**Background**

Drummers who are buying their first kit need a light floor stand that holds one cymbal over the drums. A straight stand can't do this, because its foot has to stand where the drums already are. The product is a boom cymbal stand: a folding floor stand with an adjustable column and an arm that carries the cymbal out to one side. It is set up and packed by one person, often in a hurry, and is used indoors in rehearsal rooms and on small stages. We expect to make 20,000 a year.

**Goals**

- Carry a cymbal of up to 1.5 kg.
- With the boom level, set the cymbal anywhere from 1,050 to 1,350 mm above the floor.
- Slide the cymbal in and out by at least 250 mm, to at least 350 mm from the column.
- Set the angles of boom and cymbal in steps of 15 degrees or finer.
- Let the cymbal swing freely when its nut is tight, with no metal touching it.
- Set up, adjust and pack without tools.

**Constraints**

- The cymbal's hole is 12.7 mm. The thread that holds it is M8, so that usual spare nuts fit.
- The locked column holds a 150 N push straight down on its top.
- The locked boom holds 10 N m about its joint.
- The stand stays upright on a level floor with a 1.5 kg cymbal, at any setting.
- The feet stand within a circle of 750 mm, because floor space round a kit is short.
- No packed piece is longer than 900 mm.
- The stand weighs no more than 2.1 kg without the cymbal.
- The feet must not scratch a wooden floor or creep as the cymbal is played.

---

## What the cymbal does to the stand

A 1.5 kg cymbal weighs 15 N. At the boom's full reach of 352 mm it puts 5.3 N m on the boom joint, so the 10 N m demanded leaves something for the boom's own weight and for blows.

The 150 N push gives each of three feet 50 N. The stand and cymbal weigh about 38 N more, and with the boom out over one foot that foot takes up to three quarters of it. I size each leg for 80 N.

## Layout

| Choice | Taken | Alternative, and why it loses |
|---|---|---|
| Column | two telescoping tubes, 642 and 688 mm | One tube: a cymbal at 1,350 mm needs a pivot near 1,250 mm, too long to pack. Three tubes: another collar and clamp, for a length that two already reach |
| Legs | three flat bars, each held by a brace | No brace: 80 N at 320 mm puts 26 N m into each pivot. Doubled bars: 0.56 kg more |
| Angle joints | toothed faces | Flat friction discs: 10 N m at 20 mm radius and 0.2 friction takes 2,500 N, or 4 N m on an M8 wing nut |
| Tube clamps | screw pressing a saddle | Bare screw: its whole thrust lands on one spot of a 1.2 mm wall |
| Balance | no counterweight so far | About 0.5 kg on the boom's tail would be needed, on a stand that is already heavy; tipping overrules that |

## A tripod that hangs the column in its braces

The legs hinge on a runner that slides on the 22.2 mm lower tube. The braces join each leg, 166 mm down, to a hub on the tube's foot. Pushing the runner down spreads the legs to 48 degrees from the column, where they meet lips in its forks. A wing screw locks it there.

The legs stand on edge, 15.9 x 3.42 mm. At the knee's rivet hole the moment is 80 N x 264 mm x sin 48° = 15.7 N m, and the section modulus is 139 mm³, so the stress is 113 MPa against a yield of 235. Laid flat, the same bar has 31 mm³ even without a hole, and would yield.

Folded, the legs lie on the floors of the hub's forks, 3.3 degrees from the column. The knee is then still 9.6 mm off the line between its neighbours' pivots, so the tripod opens again.

## Clamps that fingers can tighten

Runner, height and boom reach use the same clamp: an M6 wing screw in a captive square nut, a steel plate under its tip, and a nylon saddle. At 1 N m the screw gives 1 / (0.2 x 0.006) = 830 N. With friction of 0.15 on both sides of the tube that holds about 250 N; the height clamp needs about 175 N, the push plus the weight above it.

The collar guides the upper tube over 38 mm. At full height another 62 mm of tube hangs below that. A nylon sleeve of the same length, pinned on the tube's foot, then meets the ribs of the collar's guide. Without it nothing but the player's eye would keep the overlap, and if the tube slipped out, the cymbal would fall.

## Joints with 36 teeth

Thirty-six radial teeth give 10 degree steps. At 10 N m and a mean radius of 19.75 mm they carry 506 N. Their flanks, 40 degrees from the axis, push the halves apart with 506 x tan 40° = 425 N. The M8 wing nut gives 625 N at 1 N m. Two turns back open the joint by 2.5 mm, more than the 2.1 mm mesh, and a spring parts the teeth.

The boom joint and the tilter share their fixed half, so one tool makes 40,000 a year.

## Holding the cymbal without choking it

The rod carries a nylon seat with an 11.8 mm sleeve. One 12 mm felt lies on its 2 mm flange, and another over the cymbal. The seat is 32 mm tall, which leaves 6 mm for the cymbal when the top nut is tight on the sleeve's end.

## Materials and processes at 20,000 a year

| Pieces | Material | Process, and what it asks |
|---|---|---|
| Two column tubes, boom | mild steel S235, 1.2 mm wall | sawn, drilled, powder coated; fits allow for 0.06 mm of coat a side |
| Legs, braces | S235 strip | pierced and blanked, coated; 5.3 mm holes for 5 mm rivets |
| Hub, runner, collar, joint halves, pads, grips | PA6-GF30 | injection moulded; draft, cored walls, narrow ribs in the bores |
| Pad plates | S235 | blanked, zinc plated |
| Cymbal rod | cold-heading steel C10C | headed; thread and knurl rolled; zinc plated |
| Seat | PA6 | injection moulded, straight pull |
| Stop sleeve | PA6 | sawn from extruded tube, drilled |
| Felts | felt | die cut |
| Feet, tail cap | rubber | moulded 0.4 mm under the size they grip |
| Joint springs | spring steel | coiled, phosphated |

Bought parts are the shoulder rivets and washers, M6 x 30 and M8 x 50 hex screws, square nuts, brass M8 inserts, pins and the boom's stop screw. The turning joint halves are moulded round their bolts, and the wing knobs round their screws.

## Assembly from the foot up

1. Push the hub on the lower tube and pin it.
2. Load pad, plate and nut into the runner, and slide it on from the top.
3. Rivet legs and braces; push on the feet; fit the wing screw.
4. Load the collar in the same way, pass the upper tube through it, and press and pin the head on the tube.
5. Pin the stop sleeve on the tube's foot, slide the tube in, press the collar on the lower tube, pin it, and fit its screw.
6. Load pad, plate and nut into the boom holder, and bolt it on with its spring.
7. Press and pin the tilter body on the boom, pass the boom through the holder, then fit stop screw, tail cap and wing screw.
8. Bolt on the rod holder; add seat, felts and top nut.

## Check against the brief

Release waits for the cure for tipping, a counterweight that isn't in the model below; the mass waits for the buyer's answer.

| Target | Verdict |
|---|---|
| 1.5 kg cymbal | strength to be tested; tipping is judged below |
| Cymbal height 1,050 to 1,350 mm | met: 935 to 1,492 mm |
| Slide 250 mm, reach 350 mm | met: 264 and 352 mm |
| Steps of 15 degrees | met: 10 degrees at both joints |
| Cymbal free, no metal on it | met: 6 mm of room, nylon and felt round it |
| No tools | met: wing screws and wing nuts throughout |
| 12.7 mm hole, M8 | met: 11.8 mm sleeve, M8 rod |
| 150 N on the column | to be tested; about 250 N estimated at 1 N m |
| 10 N m on the boom | to be tested; 625 N of clamping against 454 N from teeth and spring |
| Upright at any setting | **missed** |
| Feet within 750 mm | met: 743 mm |
| Packed pieces 900 mm | met: 799 + 60 + 28 = 887 mm, folded, with the upper tube pushed right down and the boom taken off |
| 2.1 kg | **missed**: about 2.3 kg |
| Feet don't scratch or creep | rubber on the floor; creep to be tested |

**Tipping.** A reach of 388 mm would put the centre of gravity an estimated 185 mm out, and feet wide enough for that in every direction would need about 775 mm. Legs of 370 mm would put the edge between two feet only 155 mm out. So the stop screw ends the reach at 352 mm, and the legs are 430 mm long, which puts the edge 177 mm out.

At full reach the cymbal alone moves the centre of gravity out by 1.5 x 352 / 3.85 = 137 mm. The boom, and the rod's place 62 mm to the side, bring that to an estimated 166 mm, so with an upright rod the stand stays up, but by only 11 mm. A rod tilted right outward adds 1.5 x 102 / 3.85 = 40 mm. At 20 degrees that is already 14 mm, and the stand tips. Turned over a foot, it stands at any tilt with about 70 mm to spare. As drawn, the player must turn a long boom over a leg before tilting the cymbal outward. To end that, the boom's tail needs a counterweight. Its mass has to be worked out with the rod tilted right outward, and so has its room beside the column.

**Mass.** The three tubes weigh 0.90 kg. Walls of 1.0 mm would save about 0.15 kg, still miss the target, and dent more easily under the clamps. The counterweight adds more, so a question for the buyer: what may a stand that stays upright weigh?

design.py (build123d, millimetres) builds the pieces and their assembly, and ends with product, the parts list, where each made piece names the folder of its shop programs.

FILE: design.py
"""Boom cymbal stand: folding tripod, telescoping column, toothed boom joint and tilter."""
from math import asin, atan2, cos, degrees, pi, radians, sin, sqrt, tan

from build123d import *


# Tubes, fits and draft
LOWER_D, TUBE_D = 22.2, 15.9
TUBE_WALL = 1.2
PLAY, PRESS = 0.4, 0.08  # on the bare diameter; the coat leaves 0.28 of play and makes a socket's ribs 0.2 tight
BORE_RIBS, RELIEF, CRUSH_RIB, GUIDE_RIB, LEAD = 6, 0.25, 1.2, 2.5, 1.5  # the ribs' number, height and widths, and the lead-in
DRAFT, BORE_DRAFT, FIT_DRAFT, WING_DRAFT = 1, 0.75, 0.5, 1.5
WALL, FLOOR = 2.5, 3  # of the mouldings
SQUEEZE = 0.4  # feet and tail cap are so much tighter than their seats
PIN_D, PIN_BORE, PIN_AT, SOCKET_PIN_L, STOP_PIN_L, DRIVE_PIN_L = 4, 2.4, 12, 24, 18, 6  # PIN_AT is from the tube's end

# Tripod
LEGS, LEG_ANGLE, PIVOT_R = 3, 48, 35  # the angle is from the column
BAR_W, KNEE, BRACE_L, TOE = 15.9, 166, 154, 430  # knee and toe: from the leg's pivot
LEG_T, BRACE_T = 3.42, 2.28  # 10 and 13 gauge strip
BRACE_Y = -4  # the brace runs beside its leg, a washer apart
RIVET_D, RIVET_TAIL, RIVET_HEAD = 5, 3, (9, 1.6)  # shoulder, hollow tail and head
RIVET_HOLE, FORK_HOLE = 5.3, 5.1  # the holes in the steel leave room for the coat
KNEE_WASHER, RIVET_WASHER = (10, 5.3, 1), (9, 3.2, 0.8)
RUNNER_GRIP, KNEE_GRIP, HUB_GRIP = 11, 7, 9  # the lengths of the rivets' shoulders
RING_D, FORK_H, FORK_R = 30.4, 20, 46
HUB_H, EAR_R = 22, 44
RUNNER_H = 28  # its ring runs on below the forks
FORK_PLAY, RIVET_RISE = 0.2, 3  # the runner's rivets lie above its screw
TOE_R, FOOT_L, FOOT_T, HEEL_L, HEEL_H = 17, 35, 20, 18, 3

# Column
COLLAR_Z, HEAD_Z = 756, 1390
COLLAR_D, COLLAR_L, COLLAR_TOP, COLLAR_TURN = 30, 68, 17, -55
COLLAR_GUIDE, OVERLAP = 38, 62  # the upper tube's guide, and how far the tube reaches below it
STOP_SLEEVE_D, PIN_LAND = 18.6, 0.8  # the land under its head keeps the collar's pin clear of the sleeve

# Wing-screw clamps, measured from the tube's surface
SCREW_D, SCREW_L, SCREW_HOLE, SCREW_PITCH = 6, 30, 6.4, 1
NUT_W, NUT_T, NUT_AT, NUT_SEAT, NUT_BITE = 10, 5, 7.2, 11, 0.4  # DIN 557 M6, between two crush ribs
TUBE_PAD, RUNNER_PAD = (TUBE_D, 19, 15), (LOWER_D, 22, 18)  # tube, length and width
PAD_T, PAD_H, PAD_TRAVEL, FLANGE, FLANGE_AT = 3.5, 9, 0.8, 1.5, 2.3
PAD_WRAP, GROOVE_R, GROOVE_AT = 0.2, 0.375, 0.15  # in parts of the diameter
PLATE_W, PLATE_T, PLATE_CORNER = 10.6, 3.04, 1.6
BOSS_L, BOSS_WALL = 18, 4

# Toothed joints
DRUM_D, DRUM_T, DRUM_EDGE, SEAM = 56, 25, 3, 0.4
TEETH, TOOTH_R, TOOTH_L, TOOTH_FLAT, FLANK = 36, 18, 3.5, 0.1, 40
RIBS, RIB_T, RIB_TOP = 9, 2, 8
BOLT_D, BOLT_L, BOLT_HOLE, BOLT_AF, BOLT_SEAT, BOLT_PITCH = 8, 50, 8.4, 13, 4, 1.25
SPRING_D, SPRING_WIRE, SPRING_COILS, SPRING_FREE = 12.5, 1.2, 3, 15
NECK_L, SOCKET_D = 60, 24
SOCKET_L = 31
WASHER_D, WASHER_T, INSERT_D, INSERT_L = 16, 1.6, 12, 12

# Boom and cymbal seat
BOOM_SWIVEL, BOOM_RISE, REACH, TAIL = 40, 30, 280, 224
BOOM_TRAVEL = 264  # between the tilter's socket and the stop screw
STOP_D, STOP_L, STOP_HEAD, STOP_PILOT = 4.2, 9.5, 8, 3.3
CAP_D, CAP_L, CAP_FLOOR = 20.5, 12, 2
ROD_D, ROD_NECK_D = 8, 17
ROD_ROOT, ROD_L, ROD_THREAD = 29, 108, 22  # the standard M8 cymbal thread
FLARE_D, FLARE_AT, FLARE_L, FLARE_EDGE = 12.5, 59, 14, 0.3  # FLARE_AT is its top, from the rod's root
SEAT_D, SEAT_T, SLEEVE_D, CYMBAL_ROOM = 30, 2, 11.8, 6  # for a cymbal's 12.7 hole and its bell
FELT_D, FELT_HOLE, FELT_T = 36, 12, 12

# Grips: span, thickness, hub diameter, and the heights of neck, tips and crown
WING_NUT = (58, 22, 18, 9, 19, 36)
TOP_NUT = (44, 22, 18, 1, 21, 28)
WING_KNOB = (33, 16, 14, 8, 23, 26)
KNOB_TURNS, TOP_NUT_TURN = (-40, 50, 105), -30  # how the wings stand when tight
KNOB_DEPTH = 16.5  # the screw's head lies so deep in the knob

# Worked out
HALF, DRUM_R = DRUM_T / 2, DRUM_D / 2
KNEE_OUT = KNEE * sin(radians(LEG_ANGLE))
BRACE_ANGLE = degrees(asin(KNEE_OUT / BRACE_L))
RUNNER_Z = TOE_R + TOE * cos(radians(LEG_ANGLE))
HUB_Z = RUNNER_Z - KNEE * cos(radians(LEG_ANGLE)) - BRACE_L * cos(radians(BRACE_ANGLE))
SLOT_DEPTH = BAR_W / 2 + PLAY  # from a rivet to the closed side of its fork
HUB_RISE = FLOOR + SLOT_DEPTH
SHOULDER = COLLAR_TOP - COLLAR_GUIDE
LOWER_Z = HUB_Z - SLOT_DEPTH
LOWER_L = round(COLLAR_Z + SHOULDER - LOWER_Z)
SHOULDER_Z = LOWER_Z + LOWER_L
TUBE_END = NECK_L - SOCKET_L
UPPER_L = round(HEAD_Z - TUBE_END - SHOULDER_Z) + OVERLAP
BOOM_L = REACH - TUBE_END + TAIL
BOOM_IN = REACH - NECK_L - DRUM_R
STOP_AT = TAIL - (BOOM_TRAVEL - BOOM_IN) - DRUM_R - STOP_HEAD / 2
SLEEVE_L = SEAT_T + 2 * FELT_T + CYMBAL_ROOM
SPRING_L = 2 * (HALF - RIB_TOP)
# Holes in the tubes: height, direction, diameter and depth
LOWER_HOLES = [(PIN_AT, 180 / LEGS, PIN_D, PIN_D), (LOWER_L - PIN_AT, COLLAR_TURN + 180, PIN_D, PIN_D)]
UPPER_HOLES = [(z, -90, PIN_D, TUBE_D + PIN_D) for z in (PIN_AT, UPPER_L - PIN_AT)]
BOOM_HOLES = [(STOP_AT, -90, STOP_PILOT, PIN_D), (BOOM_L - PIN_AT, -90, PIN_D, TUBE_D + PIN_D)]
UP = (Align.CENTER, Align.CENTER, Align.MIN)
OUT = (Align.MIN, Align.CENTER)
FORKS = [Rot(0, 0, (k + 0.5) * 360 / LEGS) for k in range(LEGS)]
FORK_HOLES = [fork * Pos(PIVOT_R, -RUNNER_GRIP / 2, RIVET_RISE) * Rot(-90, 0, 0) for fork in FORKS]
HUB_HOLES = [fork * Pos(PIVOT_R, BRACE_Y - HUB_GRIP / 2, HUB_RISE) * Rot(-90, 0, 0) for fork in FORKS]
HUB_PIN = Pos(0, 0, FLOOR + PIN_AT) * Rot(0, 90, 0)
COLLAR_PIN = Pos(0, 0, SHOULDER - PIN_AT) * Rot(0, -90, 0)
BODY_SOCKET = Pos(TUBE_END, 0) * Rot(0, 90, 0)
RUNNER_CLAMP = Location(Plane((LOWER_D / 2, 0, 0), x_dir=(0, 0, -1), z_dir=(1, 0, 0)))
COLLAR_CLAMP = Location(Plane((TUBE_D / 2, 0, 0), x_dir=(0, 0, 1), z_dir=(1, 0, 0)))
BOOM_BORES = [Location(Plane((0, 0, -HALF), x_dir=(0, 0, -1), z_dir=(way, 0, 0))) for way in (1, -1)]
BOLT_HEAD = Pos(0, 0, BOLT_SEAT) * Rot(180, 0, 0)
BOOM_CLAMP = Location(Plane((0, 0, -HALF - TUBE_D / 2), x_dir=(0, 1, 0), z_dir=(0, 0, -1)))


def slope(length, angle=BORE_DRAFT):
    return length * tan(radians(angle))


def ribbed_bore(d, length, rib, crest_draft=0):
    """Room for a tube that comes in from +z: a bore with draft, and narrow ribs with a lead-in, on which the tube bears."""
    r, mouth = d / 2, d / 2 + RELIEF + slope(length, FIT_DRAFT)
    with BuildPart() as p:
        Cone(r + RELIEF, mouth, length, align=UP)
        with BuildSketch():
            with PolarLocations(r / 2, BORE_RIBS, start_angle=180 / BORE_RIBS):
                Rectangle(r, rib, align=OUT)
        extrude(amount=length, taper=FIT_DRAFT, mode=Mode.SUBTRACT)
        with BuildSketch(Plane.XZ):
            Polygon((0, 0), (r, 0), (r + slope(length - LEAD, crest_draft), length - LEAD), (mouth + RELIEF, length), (0, length), align=None)
        revolve()
    return p.part


def socket(d, length):
    """The tube is pressed in and crushes the straight ribs, which leaves it no play."""
    return ribbed_bore(d - PRESS, length, CRUSH_RIB)


def guide(d, length, crest_draft=0):
    """The tube slides; a pad on the +x side presses it on two ribs, so that it isn't flattened."""
    return ribbed_bore(d + PLAY, length, GUIDE_RIB, crest_draft)


def tube(d, length, holes):
    with BuildPart() as p:
        with BuildSketch():
            Circle(d / 2)
            Circle(d / 2 - TUBE_WALL, mode=Mode.SUBTRACT)
        extrude(amount=length)
        for z, turn, hole_d, depth in holes:
            with Locations(Rot(0, 0, turn) * Pos(d / 2, 0, z) * Rot(0, 90, 0)):
                Hole(hole_d / 2, depth)
    return p.part


def make_lower_tube():
    return tube(LOWER_D, LOWER_L, LOWER_HOLES)


def make_upper_tube():
    return tube(TUBE_D, UPPER_L, UPPER_HOLES)


def make_boom():
    return tube(TUBE_D, BOOM_L, BOOM_HOLES)


def flat_bar(length, thickness, holes):
    with BuildPart() as p:
        with BuildSketch():
            with Locations((length / 2, 0)):
                SlotCenterToCenter(length, BAR_W)
            with Locations([(x, 0) for x in holes]):
                Circle(RIVET_HOLE / 2, mode=Mode.SUBTRACT)
        extrude(amount=thickness / 2, both=True)
    return p.part


def make_leg():
    return flat_bar(TOE, LEG_T, (0, KNEE))


def make_brace():
    return flat_bar(BRACE_L, BRACE_T, (0, BRACE_L))


def fork_slot(thickness, depth, root):
    """Room for a flat bar, open toward +z and outward."""
    with BuildPart() as p:
        with BuildSketch(Plane.XY.offset(depth)):
            with Locations((root, 0)):
                Rectangle(FORK_R, thickness + FORK_PLAY + 2 * slope(depth, FIT_DRAFT), align=OUT)
        extrude(amount=-depth, taper=FIT_DRAFT)
    return p.part


def hub_moulding():
    """A cup, snug on the tube's coat and pinned, which the braces pull against the tube's foot.

    The wide floors of its forks stand out, and stop the folded legs short of dead centre."""
    width = HUB_GRIP - FORK_PLAY
    with BuildPart() as p:
        for length, across, y, height in ((EAR_R, width, BRACE_Y, HUB_H), (FORK_R, width - 2 * BRACE_Y, 0, FLOOR)):
            with BuildSketch() as s:
                Circle(RING_D / 2)
                with Locations([fork * Pos(0, y) for fork in FORKS]):
                    Rectangle(length, across, align=OUT)
                fillet(s.vertices(), WALL - 1)
            extrude(amount=height, taper=BORE_DRAFT)
        with Locations((0, 0, FLOOR)):
            add(ribbed_bore(LOWER_D, HUB_H - FLOOR, GUIDE_RIB, FIT_DRAFT), mode=Mode.SUBTRACT)
        with Locations([fork * Pos(0, BRACE_Y, FLOOR) for fork in FORKS]):
            add(fork_slot(BRACE_T, HUB_H, RING_D / 2 - 1), mode=Mode.SUBTRACT)
        with Locations(HUB_PIN):
            Cylinder(PIN_D / 2, RING_D, align=UP, mode=Mode.SUBTRACT)
    return p.part


def make_hub():
    with BuildPart() as p:
        add(hub_moulding())
        with Locations(HUB_HOLES):
            Cylinder(FORK_HOLE / 2, HUB_GRIP, align=UP, mode=Mode.SUBTRACT)
    return p.part


def make_foot():
    """Round toe about the leg's end, and a heel on the floor side."""
    with BuildPart() as p:
        with BuildSketch():
            Circle(TOE_R)
            Rectangle(FOOT_L, 2 * TOE_R, align=(Align.MAX, Align.CENTER))
            with Locations((-FOOT_L, -TOE_R)):
                Polygon((0, 0), (0, -HEEL_H), (HEEL_L - HEEL_H, -HEEL_H), (HEEL_L, 0), align=None)
        extrude(amount=FOOT_T / 2, both=True)
        mouth = p.faces().sort_by(Axis.X)[0]
        fillet([e for e in p.edges().filter_by(Axis.Z, reverse=True) if e not in mouth.edges()], HEEL_H)
        with BuildSketch():
            with Locations((-FOOT_L / 2, 0)):
                SlotCenterToCenter(FOOT_L, BAR_W - SQUEEZE)
        extrude(amount=(LEG_T - SQUEEZE) / 2, both=True, mode=Mode.SUBTRACT)
    return p.part


def pad(d, length, width):
    """A saddle that bears on the tube with two lands. Its flange keeps it out of the empty bore; its back holds the plate and hooks over the nut."""
    r = (d + PLAY) / 2
    with BuildPart() as p:
        with BuildSketch(Plane.XY.offset(FLANGE_AT)):
            RectangleRounded(length, width, 1)
        extrude(amount=PAD_H - FLANGE_AT, taper=DRAFT)
        fillet(p.edges().group_by(Axis.Z)[-1], 0.8)
        with BuildSketch(Plane.XY.offset(FLANGE_AT)):
            RectangleRounded(length - 2 * FLANGE, width - 2 * FLANGE, 1)
        extrude(amount=-FLANGE_AT - PAD_WRAP * d, taper=DRAFT)
        with BuildSketch(Plane.XY.offset(PAD_H)):
            Rectangle(NUT_SEAT, NUT_SEAT)
        extrude(amount=PAD_T - PAD_H, taper=DRAFT, mode=Mode.SUBTRACT)
        with BuildSketch(Plane.YZ):
            with Locations((0, -r)):
                Circle(r)
            with Locations((0, GROOVE_AT * 2 * r - r)):
                Circle(GROOVE_R * 2 * r)
        extrude(amount=length, both=True, mode=Mode.SUBTRACT)
        with Locations([Pos(way * (length / 2 - FLANGE - LEAD), 0, -r) * Rot(0, way * 90, 0) for way in (1, -1)]):
            Cone(r - RELIEF, r + 1, LEAD, align=UP, mode=Mode.SUBTRACT)  # the tube's end pushes the pad back
    return p.part


def make_tube_pad():
    return pad(*TUBE_PAD)


def make_runner_pad():
    return pad(*RUNNER_PAD)


def make_pad_plate():
    """Takes the screw's tip, and spreads its thrust to the pad's lands."""
    with BuildPart() as p:
        with BuildSketch():
            RectangleRounded(PLATE_W, PLATE_W, PLATE_CORNER)
        extrude(amount=PLATE_T)
    return p.part


def pad_pocket(d, along, across, mouth):
    """Open toward +x: a window for the saddle, ledges under the pad's flange, and a narrow slot in which ribs seat and grip the nut."""
    back, top, floor = PAD_H + PAD_TRAVEL, NUT_AT + NUT_T, (along + PLAY) / 2
    with BuildPart() as p:
        for width, low, high, end, corner in ((across + PLAY - 2 * FLANGE, -PAD_WRAP * d - 1, PAD_T, floor - FLANGE, 0.5),
                                              (across + PLAY, FLANGE_AT - PAD_TRAVEL, back, floor, 1), (NUT_SEAT, PAD_T, top, floor, 0.5)):
            grow = 2 * slope(mouth + end, FIT_DRAFT)
            with BuildSketch(Plane.YZ.offset(mouth)) as s:
                with Locations((0, (low + high) / 2)):
                    Rectangle(width + grow, high - low + grow)
                fillet(s.vertices().group_by(Axis.Y)[-1], corner + grow / 2)
            extrude(amount=-mouth - end, taper=FIT_DRAFT)
        with BuildSketch(Plane.YZ.offset(-floor)):
            with Locations((0, top)):
                Rectangle(RIB_T, 2 * (top - back))
        extrude(amount=floor - NUT_W / 2, taper=FIT_DRAFT, mode=Mode.SUBTRACT)
        rib_l = floor + NUT_W / 2
        rib_r = RIB_T / 2 - slope(rib_l, FIT_DRAFT)
        with Locations([Pos(-floor, way * (NUT_W - NUT_BITE + RIB_T) / 2, (back + top) / 2) * Rot(0, 90, 0) for way in (1, -1)]):
            Cone(RIB_T / 2, rib_r, rib_l, align=UP, mode=Mode.SUBTRACT)
            with Locations((0, 0, rib_l)):
                Cone(rib_r, rib_r / 2, LEAD, align=UP, mode=Mode.SUBTRACT)
    return p.part


def screw_hole():
    with BuildPart() as p:
        with Locations((0, 0, NUT_AT + NUT_T - 1)):
            Cone(SCREW_HOLE / 2, SCREW_HOLE / 2 + slope(SCREW_L), SCREW_L, align=UP)
    return p.part


def runner_core():
    """The guide, the pad's pocket, and a slot for each leg; the sloping lip in front stops the leg when the tripod is spread."""
    edge = BAR_W / 2 / sin(radians(LEG_ANGLE))
    with BuildPart() as slot:
        with Locations(Pos(0, 0, RIVET_RISE + SLOT_DEPTH) * Rot(180, 0, 0)):
            add(fork_slot(LEG_T, FORK_H, RING_D / 2 + 2))
        lip = Plane.XZ * Pos(PIVOT_R, RIVET_RISE + edge) * Rot(0, 0, LEG_ANGLE - 90)
        split(bisect_by=Plane(lip.position, z_dir=Plane(lip).y_dir), keep=Keep.BOTTOM)
    with BuildPart() as p:
        with Locations(Pos(0, 0, RUNNER_H / 2) * Rot(180, 0, 0)):
            add(guide(LOWER_D, RUNNER_H, FIT_DRAFT))
        with Locations(RUNNER_CLAMP):
            add(pad_pocket(*RUNNER_PAD, RUNNER_H / 2))
        with Locations(FORKS):
            add(slot.part)
    return p.part


def runner_moulding():
    """Three roofed forks on a ring, and a clamp boss between two of them."""
    with BuildPart() as p:
        with BuildSketch() as s:
            Circle(RING_D / 2)
            with Locations(FORKS):
                Rectangle(FORK_R, RUNNER_GRIP - FORK_PLAY, align=OUT)
            fillet(s.vertices(), WALL - 1)
        extrude(amount=RUNNER_H / 2, taper=BORE_DRAFT, both=True)
        split(bisect_by=Plane.XY.offset(RUNNER_H / 2 - FORK_H))
        with BuildSketch():
            Circle(RING_D / 2)
        extrude(amount=-RUNNER_H / 2, taper=DRAFT)
        with BuildSketch():
            RectangleRounded(LOWER_D / 2 + BOSS_L, RUNNER_PAD[2] + 2 * BOSS_WALL, (RUNNER_PAD[2] - 1) / 2, align=OUT)
        extrude(amount=RUNNER_H / 2, taper=DRAFT, both=True)
        add(runner_core(), mode=Mode.SUBTRACT)
        with Locations(RUNNER_CLAMP):
            add(screw_hole(), mode=Mode.SUBTRACT)
    return p.part


def make_runner():
    with BuildPart() as p:
        add(runner_moulding())
        with Locations(FORK_HOLES):
            Cylinder(FORK_HOLE / 2, RUNNER_GRIP, align=UP, mode=Mode.SUBTRACT)
    return p.part


def collar_core():
    """The lower tube's socket and the upper tube's guide, whose wall is cored out to its ribs except beside the pad."""
    with BuildPart() as p:
        with BuildSketch(Plane.XY.offset(SHOULDER)):
            Circle(LOWER_D / 2)
            with PolarLocations(0, BORE_RIBS, start_angle=180 / BORE_RIBS):
                Rectangle(LOWER_D, GUIDE_RIB, align=OUT, mode=Mode.SUBTRACT)
            Circle(TUBE_D / 2 - 1)
        extrude(amount=COLLAR_GUIDE - FLOOR, taper=FIT_DRAFT)
        with BuildSketch(Plane.XY.offset(COLLAR_TOP)):
            with Locations((TUBE_D / 4, 0)):
                Rectangle(COLLAR_D, COLLAR_D, align=OUT)
        extrude(amount=-COLLAR_TOP - TUBE_PAD[1] / 2 - WALL, taper=FIT_DRAFT, mode=Mode.SUBTRACT)
        with Locations((0, 0, SHOULDER)):
            Cylinder((TUBE_D + PLAY) / 2, COLLAR_GUIDE - LEAD, align=UP)
        with Locations(Pos(0, 0, SHOULDER) * Rot(180, 0, 0)):
            add(socket(LOWER_D, COLLAR_L - COLLAR_GUIDE))
    return p.part


def make_collar():
    """Pressed on the lower tube and pinned; the wing screw pushes a pad against the upper tube, whose stop sleeve meets the guide's ribs at full height."""
    _, length, width = TUBE_PAD
    with BuildPart() as p:
        with BuildSketch(Plane.YZ):
            with Locations((0, COLLAR_TOP)):
                Rectangle(width + 2 * BOSS_WALL + 1, COLLAR_TOP + length / 2 + FLOOR, align=(Align.CENTER, Align.MAX))
        extrude(amount=TUBE_D / 2 + BOSS_L, taper=DRAFT)
        fillet(p.edges().group_by(Axis.X)[-1].filter_by(Axis.Z), width / 2)
        with BuildSketch(Plane.XY.offset(COLLAR_TOP)):
            Circle(COLLAR_D / 2)
        extrude(amount=-COLLAR_L)
        fillet(p.edges().sort_by(Axis.Z)[0], 1.5)
        with Locations(COLLAR_PIN):  # a land for the pin's head
            Cone(1.5 * PIN_D, 1.25 * PIN_D, COLLAR_D / 2 + PIN_LAND, align=UP)
        add(collar_core(), mode=Mode.SUBTRACT)
        with Locations((0, 0, COLLAR_TOP - LEAD)):
            Cone((TUBE_D + PLAY) / 2, TUBE_D / 2 + LEAD, LEAD, align=UP, mode=Mode.SUBTRACT)
        with Locations(COLLAR_CLAMP):
            add([pad_pocket(*TUBE_PAD, COLLAR_TOP), screw_hole()], mode=Mode.SUBTRACT)
        with Locations(COLLAR_PIN):
            Cylinder(PIN_D / 2, COLLAR_D, align=UP, mode=Mode.SUBTRACT)
    return p.part


def make_tail_cap():
    """Stretched over the boom's sawn end."""
    with BuildPart() as p:
        with BuildSketch(Plane.XY.offset(CAP_L)):
            Circle(CAP_D / 2)
        extrude(amount=-CAP_L - CAP_FLOOR, taper=DRAFT)
        fillet(p.edges().sort_by(Axis.Z)[0], WALL)
        Cylinder((TUBE_D - SQUEEZE) / 2, CAP_L, align=UP, mode=Mode.SUBTRACT)
    return p.part


def tooth_height(r, flat=0):
    """Above the joint's middle plane, where a tooth has narrowed to this flat."""
    return (pi * r / TEETH - flat) / 2 / tan(radians(FLANK))


def tooth_gap():
    """One gap of a face gear. The teeth are pointed from end to end, so that they slide into mesh from any angle."""
    with BuildPart() as p:
        for r in (TOOTH_R - 1, TOOTH_R + TOOTH_L + 1):
            root, top = tooth_height(r), tooth_height(r, TOOTH_FLAT / 2)
            with BuildSketch(Plane.YZ.offset(r)):
                Polygon((0, HALF - root), *[(way * slope(root + top, FLANK), HALF + top) for way in (1, -1)], align=None)
        loft()
    return p.part

def drum(hub_d, neck_d=None):
    """Half a joint: a ribbed cup that is open toward +z, with a ring of teeth, and a neck along +x."""
    floor = Plane.XY.offset(FLOOR - HALF)
    with BuildPart() as p:
        for length in (HALF - SEAM / 2, -HALF):
            with BuildSketch():
                Circle(DRUM_R)
            extrude(amount=length, taper=DRAFT)
        fillet(p.edges().sort_by(Axis.Z)[0], DRUM_EDGE)
        if neck_d:
            with BuildSketch(Plane.YZ):
                Circle(neck_d / 2)
            extrude(amount=NECK_L)
            fillet(p.faces().sort_by(Axis.X)[-1].edges(), 1)
        with BuildSketch(Plane.XY.offset(HALF)):
            Circle(DRUM_R - WALL)
        extrude(amount=FLOOR - DRUM_T, taper=BORE_DRAFT, mode=Mode.SUBTRACT)
        with BuildSketch(Plane.XZ.rotated((0, 0, 180 / RIBS))):
            inner, outer = TOOTH_R + slope(DRUM_T - FLOOR), TOOTH_R + TOOTH_L - slope(DRUM_T - FLOOR)
            Polygon((TOOTH_R, FLOOR - HALF), (TOOTH_R + TOOTH_L, FLOOR - HALF), *[(r, HALF + tooth_height(r, TOOTH_FLAT)) for r in (outer, inner)], align=None)
        revolve()
        with PolarLocations(0, TEETH, start_angle=90 / TEETH):
            add(tooth_gap(), mode=Mode.SUBTRACT)
        with BuildSketch(floor):
            Circle(hub_d / 2)
            with PolarLocations(0, RIBS, start_angle=180 / RIBS):
                Rectangle(DRUM_R - WALL + PLAY, RIB_T, align=OUT)
        extrude(amount=HALF - FLOOR + RIB_TOP, taper=BORE_DRAFT)
    return p.part

def make_joint_body():
    """The fixed half of both joints, pressed on the end of a 5/8 inch tube and pinned."""
    with BuildPart() as p:
        add(drum(2 * BOLT_D, SOCKET_D))
        with Locations(BODY_SOCKET):
            add(socket(TUBE_D, SOCKET_L), mode=Mode.SUBTRACT)
        Cone(BOLT_HOLE / 2, BOLT_HOLE / 2 + slope(DRUM_T), DRUM_T, mode=Mode.SUBTRACT)
        with Locations((TUBE_END + PIN_AT, 0)):
            Hole(PIN_D / 2)
    return p.part


def make_rod_holder():
    """The tilter's turning half, moulded round the rod and the bolt's head."""
    with BuildPart() as p:
        add(drum(BOLT_AF + BOLT_D, ROD_NECK_D))
        with Locations(Plane.YZ.offset(DRUM_R - WALL)):  # the neck's flared root
            Cone(ROD_NECK_D / 2 + 2, ROD_NECK_D / 2 - PLAY, 3 * WALL, align=UP)
        with BuildSketch(Plane.YZ.offset(NECK_L)):
            Circle(ROD_D / 2)
        extrude(amount=ROD_ROOT - NECK_L, mode=Mode.SUBTRACT)
        with BuildSketch(Plane.XY.offset(-HALF)):
            Circle(BOLT_AF / 2 - 0.5)
        extrude(amount=HALF, taper=DRAFT, mode=Mode.SUBTRACT)
        with Locations(BOLT_HEAD):
            add(make_pivot_bolt(), mode=Mode.SUBTRACT)
    return p.part


def make_boom_holder():
    """The boom joint's turning half, moulded round its bolt, with the boom's sleeve across its back."""
    d, length, width = TUBE_PAD
    with BuildPart() as sleeve:
        with BuildSketch(Plane.YZ):
            with Locations((0, -HALF)):
                Circle(SOCKET_D / 2)
                Trapezoid(SOCKET_D, DRUM_EDGE, 90 + DRAFT, align=(Align.CENTER, Align.MIN))
        extrude(amount=DRUM_R, both=True)
        with BuildSketch():
            Circle(DRUM_R - PLAY)
        extrude(amount=-DRUM_T, taper=DRAFT, mode=Mode.INTERSECT)
    with BuildPart() as boss:
        with BuildSketch(Plane.XY.offset(-HALF)):
            Rectangle(length + 2 * BOSS_WALL + 1, width + 2 * BOSS_WALL)
        extrude(amount=-TUBE_D / 2 - BOSS_L, taper=DRAFT)
        fillet(boss.edges().group_by(Axis.Z)[0].filter_by(Axis.Y), length / 2)
    with BuildPart() as p:
        add([drum(BOLT_AF + BOLT_D), sleeve.part, boss.part])
        with Locations(BOOM_BORES):
            add(guide(TUBE_D, DRUM_R), mode=Mode.SUBTRACT)
        with Locations(BOOM_CLAMP):
            add([pad_pocket(d, width, length, SOCKET_D / 2), screw_hole()], mode=Mode.SUBTRACT)
        with Locations(BOLT_HEAD):
            add(make_pivot_bolt(), mode=Mode.SUBTRACT)
    return p.part


def oval(span, thick):
    """Four tangent arcs."""
    tip = thick / 4
    side = tip + ((span / 2 - tip) ** 2 + (thick / 2 - tip) ** 2) / (thick - 2 * tip)
    x, y = (span / 2 - tip) * side / (side - tip), (side - thick / 2) * tip / (side - tip)
    with BuildSketch() as s:
        with BuildLine():
            for way in (1, -1):
                ThreePointArc((way * x, -y), (way * span / 2, 0), (way * x, y))
                ThreePointArc((-x, way * y), (0, way * thick / 2), (x, way * y))
        make_face()
    return s.sketch


def arched(plan, neck, crown, radius):
    """A plan drawn up from the neck with draft, and topped by an arch."""
    with BuildPart() as p:
        with BuildSketch(Plane.XY.offset(neck)):
            add(plan)
        extrude(amount=crown + 1 - neck)
        draft(p.faces().filter_by(GeomType.CYLINDER), Plane.XY.offset(neck), WING_DRAFT)
        with Locations((0, 0, crown - radius)):
            Cylinder(radius, 2 * radius, rotation=(90, 0, 0), mode=Mode.INTERSECT)
    return p.part


def grip(span, thick, hub_d, neck, tips, crown):
    """An arched wing on a round hub, cored out from below."""
    radius = (span**2 / 4 + (crown - tips) ** 2) / (2 * (crown - tips))
    with BuildSketch() as pocket:
        add(oval(span, thick))
        offset(amount=-WALL)
        Circle(hub_d / 2 + PLAY / 2, mode=Mode.SUBTRACT)
        Rectangle(span, span, align=(Align.MIN, Align.CENTER), mode=Mode.SUBTRACT)
        fillet(pocket.vertices().group_by(Axis.X)[-1], WALL / 2)
    with BuildPart() as p:
        add(arched(oval(span, thick), neck, crown, radius))
        fillet(p.faces().filter_by(GeomType.CYLINDER).edges(), WALL)
        with PolarLocations(0, 2):
            add(arched(pocket.sketch, neck, crown - WALL, radius - WALL), mode=Mode.SUBTRACT)
        Cone(hub_d / 2 - slope(neck, DRAFT), hub_d / 2, neck, align=UP)
    return p.part


def wing_nut(sizes):
    """A grip with a taper seat for the brass insert, and room above it for the bolt's end."""
    with BuildPart() as p:
        add(grip(*sizes))
        Cone((INSERT_D - PRESS) / 2 + slope(INSERT_L), (INSERT_D - PRESS) / 2, INSERT_L, align=UP, mode=Mode.SUBTRACT)
        with BuildSketch(Plane.XY.offset(INSERT_L)):
            Circle(INSERT_D / 2 - PLAY)
        extrude(amount=sizes[-1] - FLOOR - INSERT_L, taper=BORE_DRAFT, mode=Mode.SUBTRACT)
    return p.part


def make_wing_nut():
    return wing_nut(WING_NUT)


def make_top_nut():
    return wing_nut(TOP_NUT)


def make_wing_knob():
    """Moulded over the head of a clamp screw."""
    with BuildPart() as p:
        add(grip(*WING_KNOB))
        with Locations((0, 0, KNOB_DEPTH)):
            add(make_clamp_screw(), mode=Mode.SUBTRACT)
    return p.part


def rod_outline(thread_d=ROD_D):
    """Radius and height from the knurled root, over the flare that carries the seat, to the threaded tip."""
    r, thread = ROD_D / 2, ROD_L - ROD_THREAD
    return [(0, 0), (r, 0), (r, FLARE_AT - FLARE_L), (FLARE_D / 2, FLARE_AT - FLARE_L / 2), (FLARE_D / 2, FLARE_AT - FLARE_EDGE),
            (FLARE_D / 2 - FLARE_EDGE, FLARE_AT), (r, FLARE_AT), (r, thread), (thread_d / 2, thread + 1), (thread_d / 2, ROD_L - 1), (r - 1, ROD_L), (0, ROD_L)]


def make_cymbal_rod():
    with BuildPart() as p:
        with BuildSketch(Plane.XZ):
            Polygon(*rod_outline(), align=None)
        revolve()
    return p.part


def make_seat():
    """A flange under the felts, and a sleeve that keeps the cymbal off the thread; the top nut locks on its end, clear of cymbal and felts."""
    with BuildPart() as p:
        Cylinder(SEAT_D / 2, SEAT_T, align=UP)
        with BuildSketch(Plane.XY.offset(SEAT_T)):
            Circle(SLEEVE_D / 2)
        extrude(amount=SLEEVE_L - SEAT_T, taper=FIT_DRAFT)
        with BuildSketch():
            Circle(ROD_D / 2 + PLAY / 4 + slope(SLEEVE_L, FIT_DRAFT))
        extrude(amount=SLEEVE_L, taper=FIT_DRAFT, mode=Mode.SUBTRACT)
    return p.part


def ring(outer, bore, height):
    with BuildPart() as p:
        Cylinder(outer / 2, height, align=UP)
        Hole(bore / 2)
    return p.part


def make_felt():
    return ring(FELT_D, FELT_HOLE, FELT_T)


def make_joint_spring():
    """Parts the teeth as the wing nut is backed off."""
    return ring(SPRING_D, SPRING_D - 2 * SPRING_WIRE, SPRING_L)


def make_stop_sleeve():
    """Pinned on the upper tube's foot; it meets the collar's ribs and so keeps the overlap."""
    with BuildPart() as p:
        add(ring(STOP_SLEEVE_D, TUBE_D + PLAY, OVERLAP))
        with Locations(Pos(0, 0, PIN_AT) * Rot(90, 0, 0)):
            Cylinder(PIN_D / 2, 2 * STOP_SLEEVE_D, mode=Mode.SUBTRACT)
    return p.part


# Bought parts
def hex_bolt(d, length, across_flats, head):
    with BuildPart() as p:
        with BuildSketch():
            RegularPolygon(across_flats / 2, 6, major_radius=False)
        extrude(amount=head)
        Cylinder(d / 2, length, align=(Align.CENTER, Align.CENTER, Align.MAX))
    return p.part


def make_pivot_bolt():
    return hex_bolt(BOLT_D, BOLT_L, BOLT_AF, 5.3)


def make_clamp_screw():
    return hex_bolt(SCREW_D, SCREW_L, 10, 4)


def make_square_nut():
    with BuildPart() as p:
        Box(NUT_W, NUT_W, NUT_T, align=UP)
        Hole(SCREW_D / 2)
    return p.part


def make_insert():
    with BuildPart() as p:
        Cone(INSERT_D / 2 + slope(INSERT_L), INSERT_D / 2, INSERT_L, align=UP)
        Hole(BOLT_D / 2)
    return p.part


def headed(head_d, head_h, shank):
    """A low round head above z = 0, and a shank of this outline below it."""
    with BuildPart() as p:
        with BuildSketch(Plane.XZ):
            with BuildLine():
                TangentArc((0, head_h), (head_d / 2, head_h / 2), tangent=(1, 0))
                Polyline((head_d / 2, head_h / 2), (head_d / 2, 0), *shank, (0, head_h))
            make_face()
        revolve()
    return p.part


def make_rivet(shoulder):
    """As set: the hollow tail is rolled over a washer that sits on the shoulder, so the pivot takes none of the setting force."""
    r, tail, washer = RIVET_D / 2, RIVET_TAIL / 2, -shoulder - RIVET_WASHER[2]
    return headed(*RIVET_HEAD, [(r, 0), (r, -shoulder), (tail, -shoulder), (tail, washer), (r, washer), (r - 0.4, washer - 0.7),
                                    (tail, washer - 0.7), (tail - 0.5, washer), (tail - 0.5, -shoulder), (0, -shoulder)])


def make_drive_pin():
    return headed(7, 2.4, [(PIN_D / 2, 0), (PIN_D / 2, 0.5 - DRIVE_PIN_L), (PIN_D / 2 - 0.3, -DRIVE_PIN_L), (0, -DRIVE_PIN_L)])


def make_stop_screw():
    return headed(STOP_HEAD, 3.4, [(STOP_D / 2, 0), (STOP_D / 2, 0.8 * STOP_D - STOP_L), (0.4, -STOP_L), (0, -STOP_L)])


if __name__ == "__main__":
    # Places on the tripod: x along the leg or brace, z along the rivet
    spokes = [Rot(0, 0, k * 360 / LEGS) for k in range(LEGS)]
    legs = [s * Pos(PIVOT_R, 0, RUNNER_Z) * Rot(90, 0, LEG_ANGLE - 90) for s in spokes]
    braces = [s * Pos(PIVOT_R, BRACE_Y, HUB_Z) * Rot(90, 0, 90 - BRACE_ANGLE) for s in spokes]
    knee = Pos(KNEE, 0, ((BRACE_T - LEG_T) / 2 - BRACE_Y) / 2)  # the middle of leg, washer and brace
    rivets = {name: (shoulder, [at * Pos(0, 0, shoulder / 2) for at in places]) for name, shoulder, places in (
        ("Runner rivet", RUNNER_GRIP, legs), ("Knee rivet", KNEE_GRIP, [at * knee for at in legs]), ("Hub rivet", HUB_GRIP, braces))}
    hub = Pos(0, 0, HUB_Z - HUB_RISE) * Rot(0, 0, 180 / LEGS)
    runner = Pos(0, 0, RUNNER_Z - RIVET_RISE) * Rot(0, 0, -180 / LEGS)
    collar = Pos(0, 0, SHOULDER_Z - SHOULDER) * Rot(0, 0, COLLAR_TURN)
    upper = Pos(0, 0, SHOULDER_Z - OVERLAP) * Rot(0, 0, BOOM_SWIVEL)
    drive_pins = [hub * HUB_PIN * Pos(0, 0, RING_D / 2 - slope(PIN_AT)), collar * COLLAR_PIN * Pos(0, 0, COLLAR_D / 2 + PIN_LAND)]
    stop_pin = upper * Pos(0, STOP_PIN_L / 2, PIN_AT) * Rot(90, 0, 0)

    # Places on the boom: x along the neck, z along the pivot bolt
    flip = Rot(180, 0, 0)
    head = upper * Pos(0, 0, UPPER_L + TUBE_END) * Location(Plane((0, 0, 0), x_dir=(0, 0, -1), z_dir=(0, 1, 0)))
    holder = head * Pos(0, 0, DRUM_T) * Rot(0, 0, BOOM_RISE - 90) * flip
    tilter = holder * Pos(-REACH, 0, -HALF) * flip
    boom = tilter * Pos(TUBE_END + BOOM_L, 0) * Rot(0, -90, 0) * Rot(0, 0, 90)
    stop = boom * Pos(0, -TUBE_D / 2, STOP_AT) * Rot(90, 0, 0)
    rocker = tilter * Pos(0, 0, DRUM_T) * Rot(0, 0, 270 - BOOM_RISE) * flip
    rod = rocker * Pos(ROD_ROOT, 0) * Rot(0, 90, 0)
    seat = rod * Pos(0, 0, FLARE_AT)
    clamps = [runner * RUNNER_CLAMP, collar * COLLAR_CLAMP, holder * BOOM_CLAMP]
    screws = [c * Pos(0, 0, PAD_T + PLATE_T + SCREW_L) * Rot(0, 0, turn) for c, turn in zip(clamps, KNOB_TURNS)]
    nuts = [head * flip * Pos(0, 0, HALF + WASHER_T), tilter * flip * Pos(0, 0, HALF + WASHER_T) * Rot(0, 0, BOOM_RISE),
            seat * Pos(0, 0, SLEEVE_L) * Rot(0, 0, TOP_NUT_TURN)]

    leg, brace, foot, body = make_leg(), make_brace(), make_foot(), make_joint_body()
    knob, wing, felt, screw, nut, bolt = make_wing_knob(), make_wing_nut(), make_felt(), make_clamp_screw(), make_square_nut(), make_pivot_bolt()
    assembly = Compound(children=[
        Pos(0, 0, LOWER_Z) * make_lower_tube(),  # Lower tube-1
        hub * make_hub(),  # Hub-1
        runner * make_runner(),  # Runner-1
        *[at * leg for at in legs],  # Leg
        *[at * brace for at in braces],  # Brace
        *[at * Pos(TOE, 0) * foot for at in legs],  # Foot
        *[at * make_rivet(RUNNER_GRIP) for at in rivets["Runner rivet"][1]],  # Runner rivet
        *[at * make_rivet(KNEE_GRIP) for at in rivets["Knee rivet"][1]],  # Knee rivet
        *[at * make_rivet(HUB_GRIP) for at in rivets["Hub rivet"][1]],  # Hub rivet
        *[at * Pos(0, 0, -shoulder) * flip * ring(*RIVET_WASHER) for shoulder, places in rivets.values() for at in places],  # Rivet washer
        *[at * Pos(KNEE, 0, LEG_T / 2) * ring(*KNEE_WASHER) for at in legs],  # Knee washer
        collar * make_collar(),  # Collar-1
        *[at * make_drive_pin() for at in drive_pins],  # Drive pin
        clamps[0] * make_runner_pad(),  # Runner pad-1
        *[at * make_tube_pad() for at in (clamps[1], clamps[2] * Rot(0, 0, 90))],  # Tube pad
        *[at * Pos(0, 0, PAD_T) * make_pad_plate() for at in clamps],  # Pad plate
        *[at * Pos(0, 0, NUT_AT) * nut for at in clamps],  # Square nut
        *[at * screw for at in screws],  # Clamp screw
        *[at * Pos(0, 0, -KNOB_DEPTH) * knob for at in screws],  # Wing knob
        upper * make_upper_tube(),  # Upper tube-1
        upper * make_stop_sleeve(),  # Stop sleeve-1
        stop_pin * ring(PIN_D, PIN_BORE, STOP_PIN_L),  # Stop pin-1
        *[at * body for at in (head, tilter)],  # Joint body
        *[at * Pos(TUBE_END + PIN_AT, 0, -SOCKET_PIN_L / 2) * ring(PIN_D, PIN_BORE, SOCKET_PIN_L) for at in (head, tilter)],  # Socket pin
        holder * make_boom_holder(),  # Boom holder-1
        boom * make_boom(),  # Boom-1
        boom * make_tail_cap(),  # Tail cap-1
        stop * make_stop_screw(),  # Stop screw-1
        rocker * make_rod_holder(),  # Rod holder-1
        *[at * BOLT_HEAD * bolt for at in (holder, rocker)],  # Pivot bolt
        *[at * Pos(0, 0, RIB_TOP) * make_joint_spring() for at in (head, tilter)],  # Joint spring
        *[at * Pos(0, 0, -WASHER_T) * ring(WASHER_D, BOLT_HOLE, WASHER_T) for at in nuts[:2]],  # Washer
        *[at * wing for at in nuts[:2]],  # Wing nut
        *[at * make_insert() for at in nuts],  # Insert
        rod * make_cymbal_rod(),  # Cymbal rod-1
        seat * make_seat(),  # Seat-1
        *[seat * Pos(0, 0, SEAT_T + k * FELT_T) * felt for k in range(2)],  # Felt
        nuts[2] * make_top_nut(),  # Top nut-1
    ])

    def thread(d, pitch, start, end, male=False):
        return [{"male": male, "d": d, "pitch": pitch, "from": [0, 0, start], "to": [0, 0, end]}]

    def axis(place):
        return {"at": list(place.position), "axis": list(Plane(place).z_dir)}

    pieces = {}
    for names, material, finish in [
        (("Lower tube", "Upper tube", "Boom", "Leg", "Brace"), "mild steel S235", "black paint"),  # a powder coat
        (("Hub", "Runner", "Collar", "Runner pad", "Tube pad", "Joint body", "Boom holder", "Rod holder", "Wing knob", "Wing nut", "Top nut"), "PA6-GF30", "black plastic"),
        (("Pad plate",), "mild steel S235", "zinc steel"),
        (("Joint spring",), "spring steel", "blackened steel"),
        (("Foot", "Tail cap"), "rubber", "black rubber"),
        (("Cymbal rod",), "cold-heading steel C10C", "blackened steel"),  # zinc plate, passivated black
        (("Seat", "Stop sleeve"), "PA6", "white plastic"),
        (("Felt",), "felt", "white felt"),
    ]:
        for name in names:
            pieces[name] = {"folder": name.lower().replace(" ", "_"), "material": material, "finish": finish}
    pieces["Cymbal rod"]["threads"] = thread(ROD_D, BOLT_PITCH, ROD_L - ROD_THREAD, ROD_L, male=True)
    pieces |= {
        **{name: {"bought": f"semi-tubular shoulder rivet, shoulder {RIVET_D} x {shoulder}, tail {RIVET_TAIL}", "material": "steel", "finish": "blackened steel", "set": True}
           for name, (shoulder, _) in rivets.items()},
        "Rivet washer": {"bought": "large washer ISO 7093 M3", "material": "steel", "finish": "blackened steel"},
        "Stop screw": {"bought": f"TAPPING {STOP_D}x{STOP_L}", "finish": "blackened steel"},
        "Knee washer": {"bought": "NYLON M5", "finish": "black plastic"},
        "Clamp screw": {"bought": f"ISO4017 M{SCREW_D}x{SCREW_L}"},
        "Pivot bolt": {"bought": f"ISO4017 M{BOLT_D}x{BOLT_L}"},
        "Washer": {"bought": "ISO7089 M8"},
        "Square nut": {"bought": "square nut DIN 557 M6", "material": "steel", "finish": "zinc steel", "threads": thread(SCREW_D, SCREW_PITCH, 0, NUT_T)},
        "Insert": {"bought": "knurled taper heat-set insert M8 x 12", "material": "brass", "finish": "brass", "threads": thread(BOLT_D, BOLT_PITCH, 0, INSERT_L)},
        # The pins are drawn without their slit or grooves
        "Socket pin": {"bought": f"spring pin ISO 8752 {PIN_D} x {SOCKET_PIN_L}", "material": "spring steel", "finish": "blackened steel"},
        "Stop pin": {"bought": f"spring pin ISO 8752 {PIN_D} x {STOP_PIN_L}", "material": "spring steel", "finish": "blackened steel"},
        "Drive pin": {"bought": f"grooved pin with round head ISO 8746 {PIN_D} x {DRIVE_PIN_L}", "material": "steel", "finish": "blackened steel"},
    }

    # Folded, each leg lies on a floor of the hub
    folded = atan2(FORK_R + BAR_W / 2 - PIVOT_R, KNEE + BRACE_L + BAR_W / 2)
    fold = HUB_Z + KNEE * cos(folded) + sqrt(BRACE_L**2 - (KNEE * sin(folded)) ** 2) - RUNNER_Z
    drop, boom_out = UPPER_L - OVERLAP - SOCKET_L - COLLAR_GUIDE, BOOM_TRAVEL - BOOM_IN
    loose, unmesh = 720, 2 * BOLT_PITCH
    three = range(1, LEGS + 1)
    bolt_end = BOLT_L - (HALF - BOLT_SEAT) - DRUM_T - WASHER_T
    pinned = [("Socket pin-1", "Joint body-1", "Upper tube-1"), ("Socket pin-2", "Joint body-2", "Boom-1"),
              ("Drive pin-1", "Hub-1", "Lower tube-1"), ("Drive pin-2", "Collar-1", "Lower tube-1"),
              ("Stop pin-1", "Stop sleeve-1", "Upper tube-1")]
    pads = ("Runner pad-1", "Tube pad-1", "Tube pad-2")
    clamp_names = ("runner screw", "height screw", "reach screw")

    def screw_joint(name, on, at, pitch, engaged):
        return {"name": name, "type": "screw", "on": on, "moves": name, **axis(at), "pitch": pitch, "range": [0, 360 * (engaged / pitch + 1)], "comes_out": True}

    def put(name, way, travel):
        return {"put": [name], "from": list(way), "travel": travel}

    def along(place, way=(0, 0, 1)):
        return (place * Pos(way)).position - place.position

    def pad_and_nut(k):
        at = clamps[k - 1]
        return [{"group": f"pad {k}", "steps": [{"put": [pads[k - 1]]}, put(f"Pad plate-{k}", along(at), 10), put(f"Square nut-{k}", along(at), 10)]},
                put(f"@pad {k}", along(at, (1, 0, 0)), 60)]

    def wing_screw(k):
        way = along(clamps[k - 1])
        return [{"group": f"wing screw {k}", "steps": [{"put": [f"Clamp screw-{k}"]}, put(f"Wing knob-{k}", way, 30)]}, put(f"@wing screw {k}", way, 30)]

    def hand_nut(k, name):
        return [{"group": f"nut {k}", "steps": [{"put": [name]}, put(f"Insert-{k}", -along(nuts[k - 1]), 15)]},
                put(f"@nut {k}", along(nuts[k - 1]), 30)]

    def tripod_leg(k):
        leg, brace = legs[k - 1], braces[k - 1]
        runner_rivet, knee_rivet, hub_rivet = ([put(f"Rivet washer-{k + LEGS * n}", -along(leg), 10), put(f"{name}-{k}", along(leg), 20)] for n, name in enumerate(rivets))
        return [put(f"Leg-{k}", (0, 0, -1), 30), *runner_rivet, put(f"Knee washer-{k}", along(leg), 10),
                put(f"Brace-{k}", along(brace, (1, 0, 0)), 40), *hub_rivet, *knee_rivet, put(f"Foot-{k}", along(leg, (1, 0, 0)), 60)]

    product = {
        "name": "Boom cymbal stand",
        "yearly": 20000,
        "pieces": pieces,
        "bodies": {
            "column": ["Lower tube-1", "Collar-1", "Tube pad-1", "Pad plate-2", "Square nut-2"],
            "runner": ["Runner-1", "Runner pad-1", "Pad plate-1", "Square nut-1", *[f"{name}-{k}" for name in ("Runner rivet", "Rivet washer") for k in three]],
            **{f"leg {k}": [f"Leg-{k}", f"Foot-{k}", f"Knee rivet-{k}", f"Knee washer-{k}", f"Rivet washer-{k + LEGS}"] for k in three},
            **{f"brace {k}": [f"Brace-{k}"] for k in three},
            "upper": ["Upper tube-1", "Stop sleeve-1", "Stop pin-1", "Joint body-1", "Socket pin-1", "Joint spring-1", "Washer-1"],
            "holder": ["Boom holder-1", "Pivot bolt-1", "Tube pad-2", "Pad plate-3", "Square nut-3"],
            "boom": ["Boom-1", "Tail cap-1", "Stop screw-1", "Joint body-2", "Socket pin-2", "Joint spring-2", "Washer-2"],
            "rod": ["Rod holder-1", "Pivot bolt-2", "Cymbal rod-1", "Seat-1", "Felt-1", "Felt-2"],  # seat and felts come off after the top nut
            **{name: [f"Clamp screw-{k}", f"Wing knob-{k}"] for k, name in enumerate(clamp_names, 1)},
            "boom nut": ["Wing nut-1", "Insert-1"],
            "tilter nut": ["Wing nut-2", "Insert-2"],
            "top nut": ["Top nut-1", "Insert-3"],
        },
        "joins": [
            *[[f"Foot-{k}", f"Leg-{k}", "press"] for k in three],
            *[[f"Wing knob-{k}", f"Clamp screw-{k}", "overmould"] for k in three],
            # The inserts are set hot, so that the nylon flows into their knurl
            *[[f"Insert-{k}", name, "press"] for k, name in enumerate(("Wing nut-1", "Wing nut-2", "Top nut-1"), 1)],
            *[[pin, name, "press"] for pin, *names in pinned for name in names],
            ["Collar-1", "Lower tube-1", "press"], ["Joint body-1", "Upper tube-1", "press"], ["Joint body-2", "Boom-1", "press"], ["Tail cap-1", "Boom-1", "press"],
            *[[f"Square nut-{k}", name, "press"] for k, name in enumerate(("Runner-1", "Collar-1", "Boom holder-1"), 1)],
            ["Felt-1", "Seat-1", "rests"], ["Felt-2", "Felt-1", "rests"],
            ["Boom holder-1", "Pivot bolt-1", "overmould"], ["Rod holder-1", "Pivot bolt-2", "overmould"], ["Rod holder-1", "Cymbal rod-1", "overmould"],
        ],

        "joints": [
            {"name": "fold", "type": "slide", "on": "column", "moves": "runner", **axis(runner), "range": [0, fold],
             "after": {"runner screw": 360}, "holds_by": ["Runner pad-1", "Lower tube-1"], "lifted": True},
            *[{"name": f"leg {k}", "type": "hinge", "on": "runner", "moves": f"leg {k}", **axis(legs[k - 1])} for k in three],
            *[{"name": f"brace {k}", "type": "hinge", "on": "column", "moves": f"brace {k}", **axis(braces[k - 1])} for k in three],
            {"name": "height", "type": "turn-slide", "on": "column", "moves": "upper", **axis(upper), "range": {"slide": [-drop, 0], "turn": [-180, 180]},
             "after": {"height screw": 360}, "holds_by": ["Tube pad-1", "Upper tube-1"]},
            # Swing and tilt lock only at whole teeth, 10 degrees apart, and come apart once their nuts are off
            {"name": "swing", "type": "turn-slide", "on": "upper", "moves": "holder", **axis(head), "range": {"slide": [0, unmesh], "turn": [-105, 225]},
             "after": {"boom nut": loose, "swing.slide": unmesh}, "holds_by": ["Boom holder-1", "Joint body-1"]},
            {"name": "reach", "type": "turn-slide", "on": "holder", "moves": "boom", **axis(boom), "range": {"slide": [-BOOM_IN, boom_out], "turn": [-180, 180]},
             "after": {"reach screw": 360}, "holds_by": ["Tube pad-2", "Boom-1"]},
            {"name": "tilt", "type": "turn-slide", "on": "boom", "moves": "rod", **axis(tilter), "range": {"slide": [0, unmesh], "turn": [-225, 105]},
             "after": {"tilter nut": loose, "tilt.slide": unmesh}, "holds_by": ["Rod holder-1", "Joint body-2"]},
            *[screw_joint(name, on, at, SCREW_PITCH, NUT_AT + NUT_T - PAD_T - PLATE_T) for name, on, at in zip(clamp_names, ("runner", "column", "holder"), clamps)],
            screw_joint("boom nut", "holder", nuts[0], BOLT_PITCH, bolt_end),
            screw_joint("tilter nut", "rod", nuts[1], BOLT_PITCH, bolt_end),
            screw_joint("top nut", "rod", nuts[2], BOLT_PITCH, ROD_L - FLARE_AT - SLEEVE_L),
        ],
        "loops": [{"between": [f"leg {k}", f"brace {k}"], **axis(legs[k - 1] * Pos(KNEE, 0))} for k in three],
        "springs": [{"copy": f"Joint spring-{k}", "from": [fixed, list((at * Pos(0, 0, RIB_TOP)).position)], "to": [turning, list((at * Pos(0, 0, RIB_TOP + SPRING_L)).position)]}
                    for k, fixed, turning, at in ((1, "upper", "holder", head), (2, "boom", "rod", tilter))],
        "stops": [
            {"joint": "fold", "at": 0, "between": ["Leg-1", "Runner-1"]},
            {"joint": "fold", "at": fold, "between": ["Leg-1", "Hub-1"]},
            {"joint": "height.slide", "at": -drop, "between": ["Joint body-1", "Collar-1"]},
            {"joint": "height.slide", "at": 0, "between": ["Stop sleeve-1", "Collar-1"]},
            {"joint": "reach.slide", "at": boom_out, "between": ["Stop screw-1", "Boom holder-1"]},
            {"joint": "reach.slide", "at": -BOOM_IN, "between": ["Joint body-2", "Boom holder-1"]},
        ],
        "order": [
            {"put": ["Lower tube-1"]},
            put("Hub-1", (0, 0, -1), 30), put("Drive pin-1", along(drive_pins[0]), 10),
            {"group": "runner", "steps": [{"put": ["Runner-1"]}, *pad_and_nut(1)]},
            put("@runner", (0, 0, 1), LOWER_L),
            *[step for k in three for step in tripod_leg(k)], *wing_screw(1),
            {"group": "upper tube", "steps": [{"put": ["Collar-1"]}, *pad_and_nut(2), put("Upper tube-1", (0, 0, 1), 110),
                                              put("Joint body-1", (0, 0, 1), 35), put("Socket pin-1", -along(head), 30),
                                              put("Stop sleeve-1", (0, 0, -1), 70), put("Stop pin-1", along(stop_pin), 30)]},
            put("@upper tube", (0, 0, 1), 110), put("Drive pin-2", along(drive_pins[1]), 10), *wing_screw(2),
            {"group": "holder", "steps": [{"put": ["Pivot bolt-1"]}, put("Boom holder-1", along(head), 30), *pad_and_nut(3)]},
            put("Joint spring-1", along(head), 15), put("@holder", along(head), 60), put("Washer-1", -along(head), 25), *hand_nut(1, "Wing nut-1"),
            {"group": "boom", "steps": [{"put": ["Boom-1"]}, put("Joint body-2", along(boom), 35), put("Socket pin-2", -along(tilter), 30)]},
            put("@boom", along(boom), TAIL + DRUM_D), put("Stop screw-1", along(stop), 15), put("Tail cap-1", -along(boom), 20), *wing_screw(3),
            {"group": "rod", "steps": [{"put": ["Cymbal rod-1", "Pivot bolt-2"]}, put("Rod holder-1", (0, 0, -1), 40)]},
            put("Joint spring-2", along(tilter), 15), put("@rod", along(tilter), 60), put("Washer-2", -along(tilter), 25), *hand_nut(2, "Wing nut-2"),
            *[put(name, (0, 0, 1), 50) for name in ("Seat-1", "Felt-1", "Felt-2")],
            *hand_nut(3, "Top nut-1"),
        ],
        "show": [
            {"move": {"height screw": 360, "reach screw": 360, "boom nut": loose, "tilter nut": loose}, "seconds": 0.7},
            {"move": {"swing.slide": unmesh, "tilt.slide": unmesh}, "seconds": 0.2},
            {"move": {"height.slide": -350, "reach.slide": -100}, "seconds": 1.3},
            {"move": {"swing.turn": -30, "tilt.turn": 40}, "seconds": 1.2},
            {"move": {"swing.slide": 0, "tilt.slide": 0}, "seconds": 0.2},
            {"move": {"height screw": 0, "reach screw": 0, "boom nut": 0, "tilter nut": 0, "runner screw": 360}, "seconds": 0.7},
            {"move": {"fold": fold}, "seconds": 1},
            {"move": {"fold": 0}, "seconds": 0.8},
            {"move": {"runner screw": 0}, "seconds": 0.3},
        ],
        "carries": [{"on": ["Seat-1"], "newtons": 15}],
        "spec": {"grams": 2345, "mates": [["Cymbal rod-1", "M8"]],
                 "loads": [{"on": "Joint body-1", "newtons": 150, "way": [0, 0, -1]}, {"joint": "swing.turn", "newton_metres": 10}]},
    }
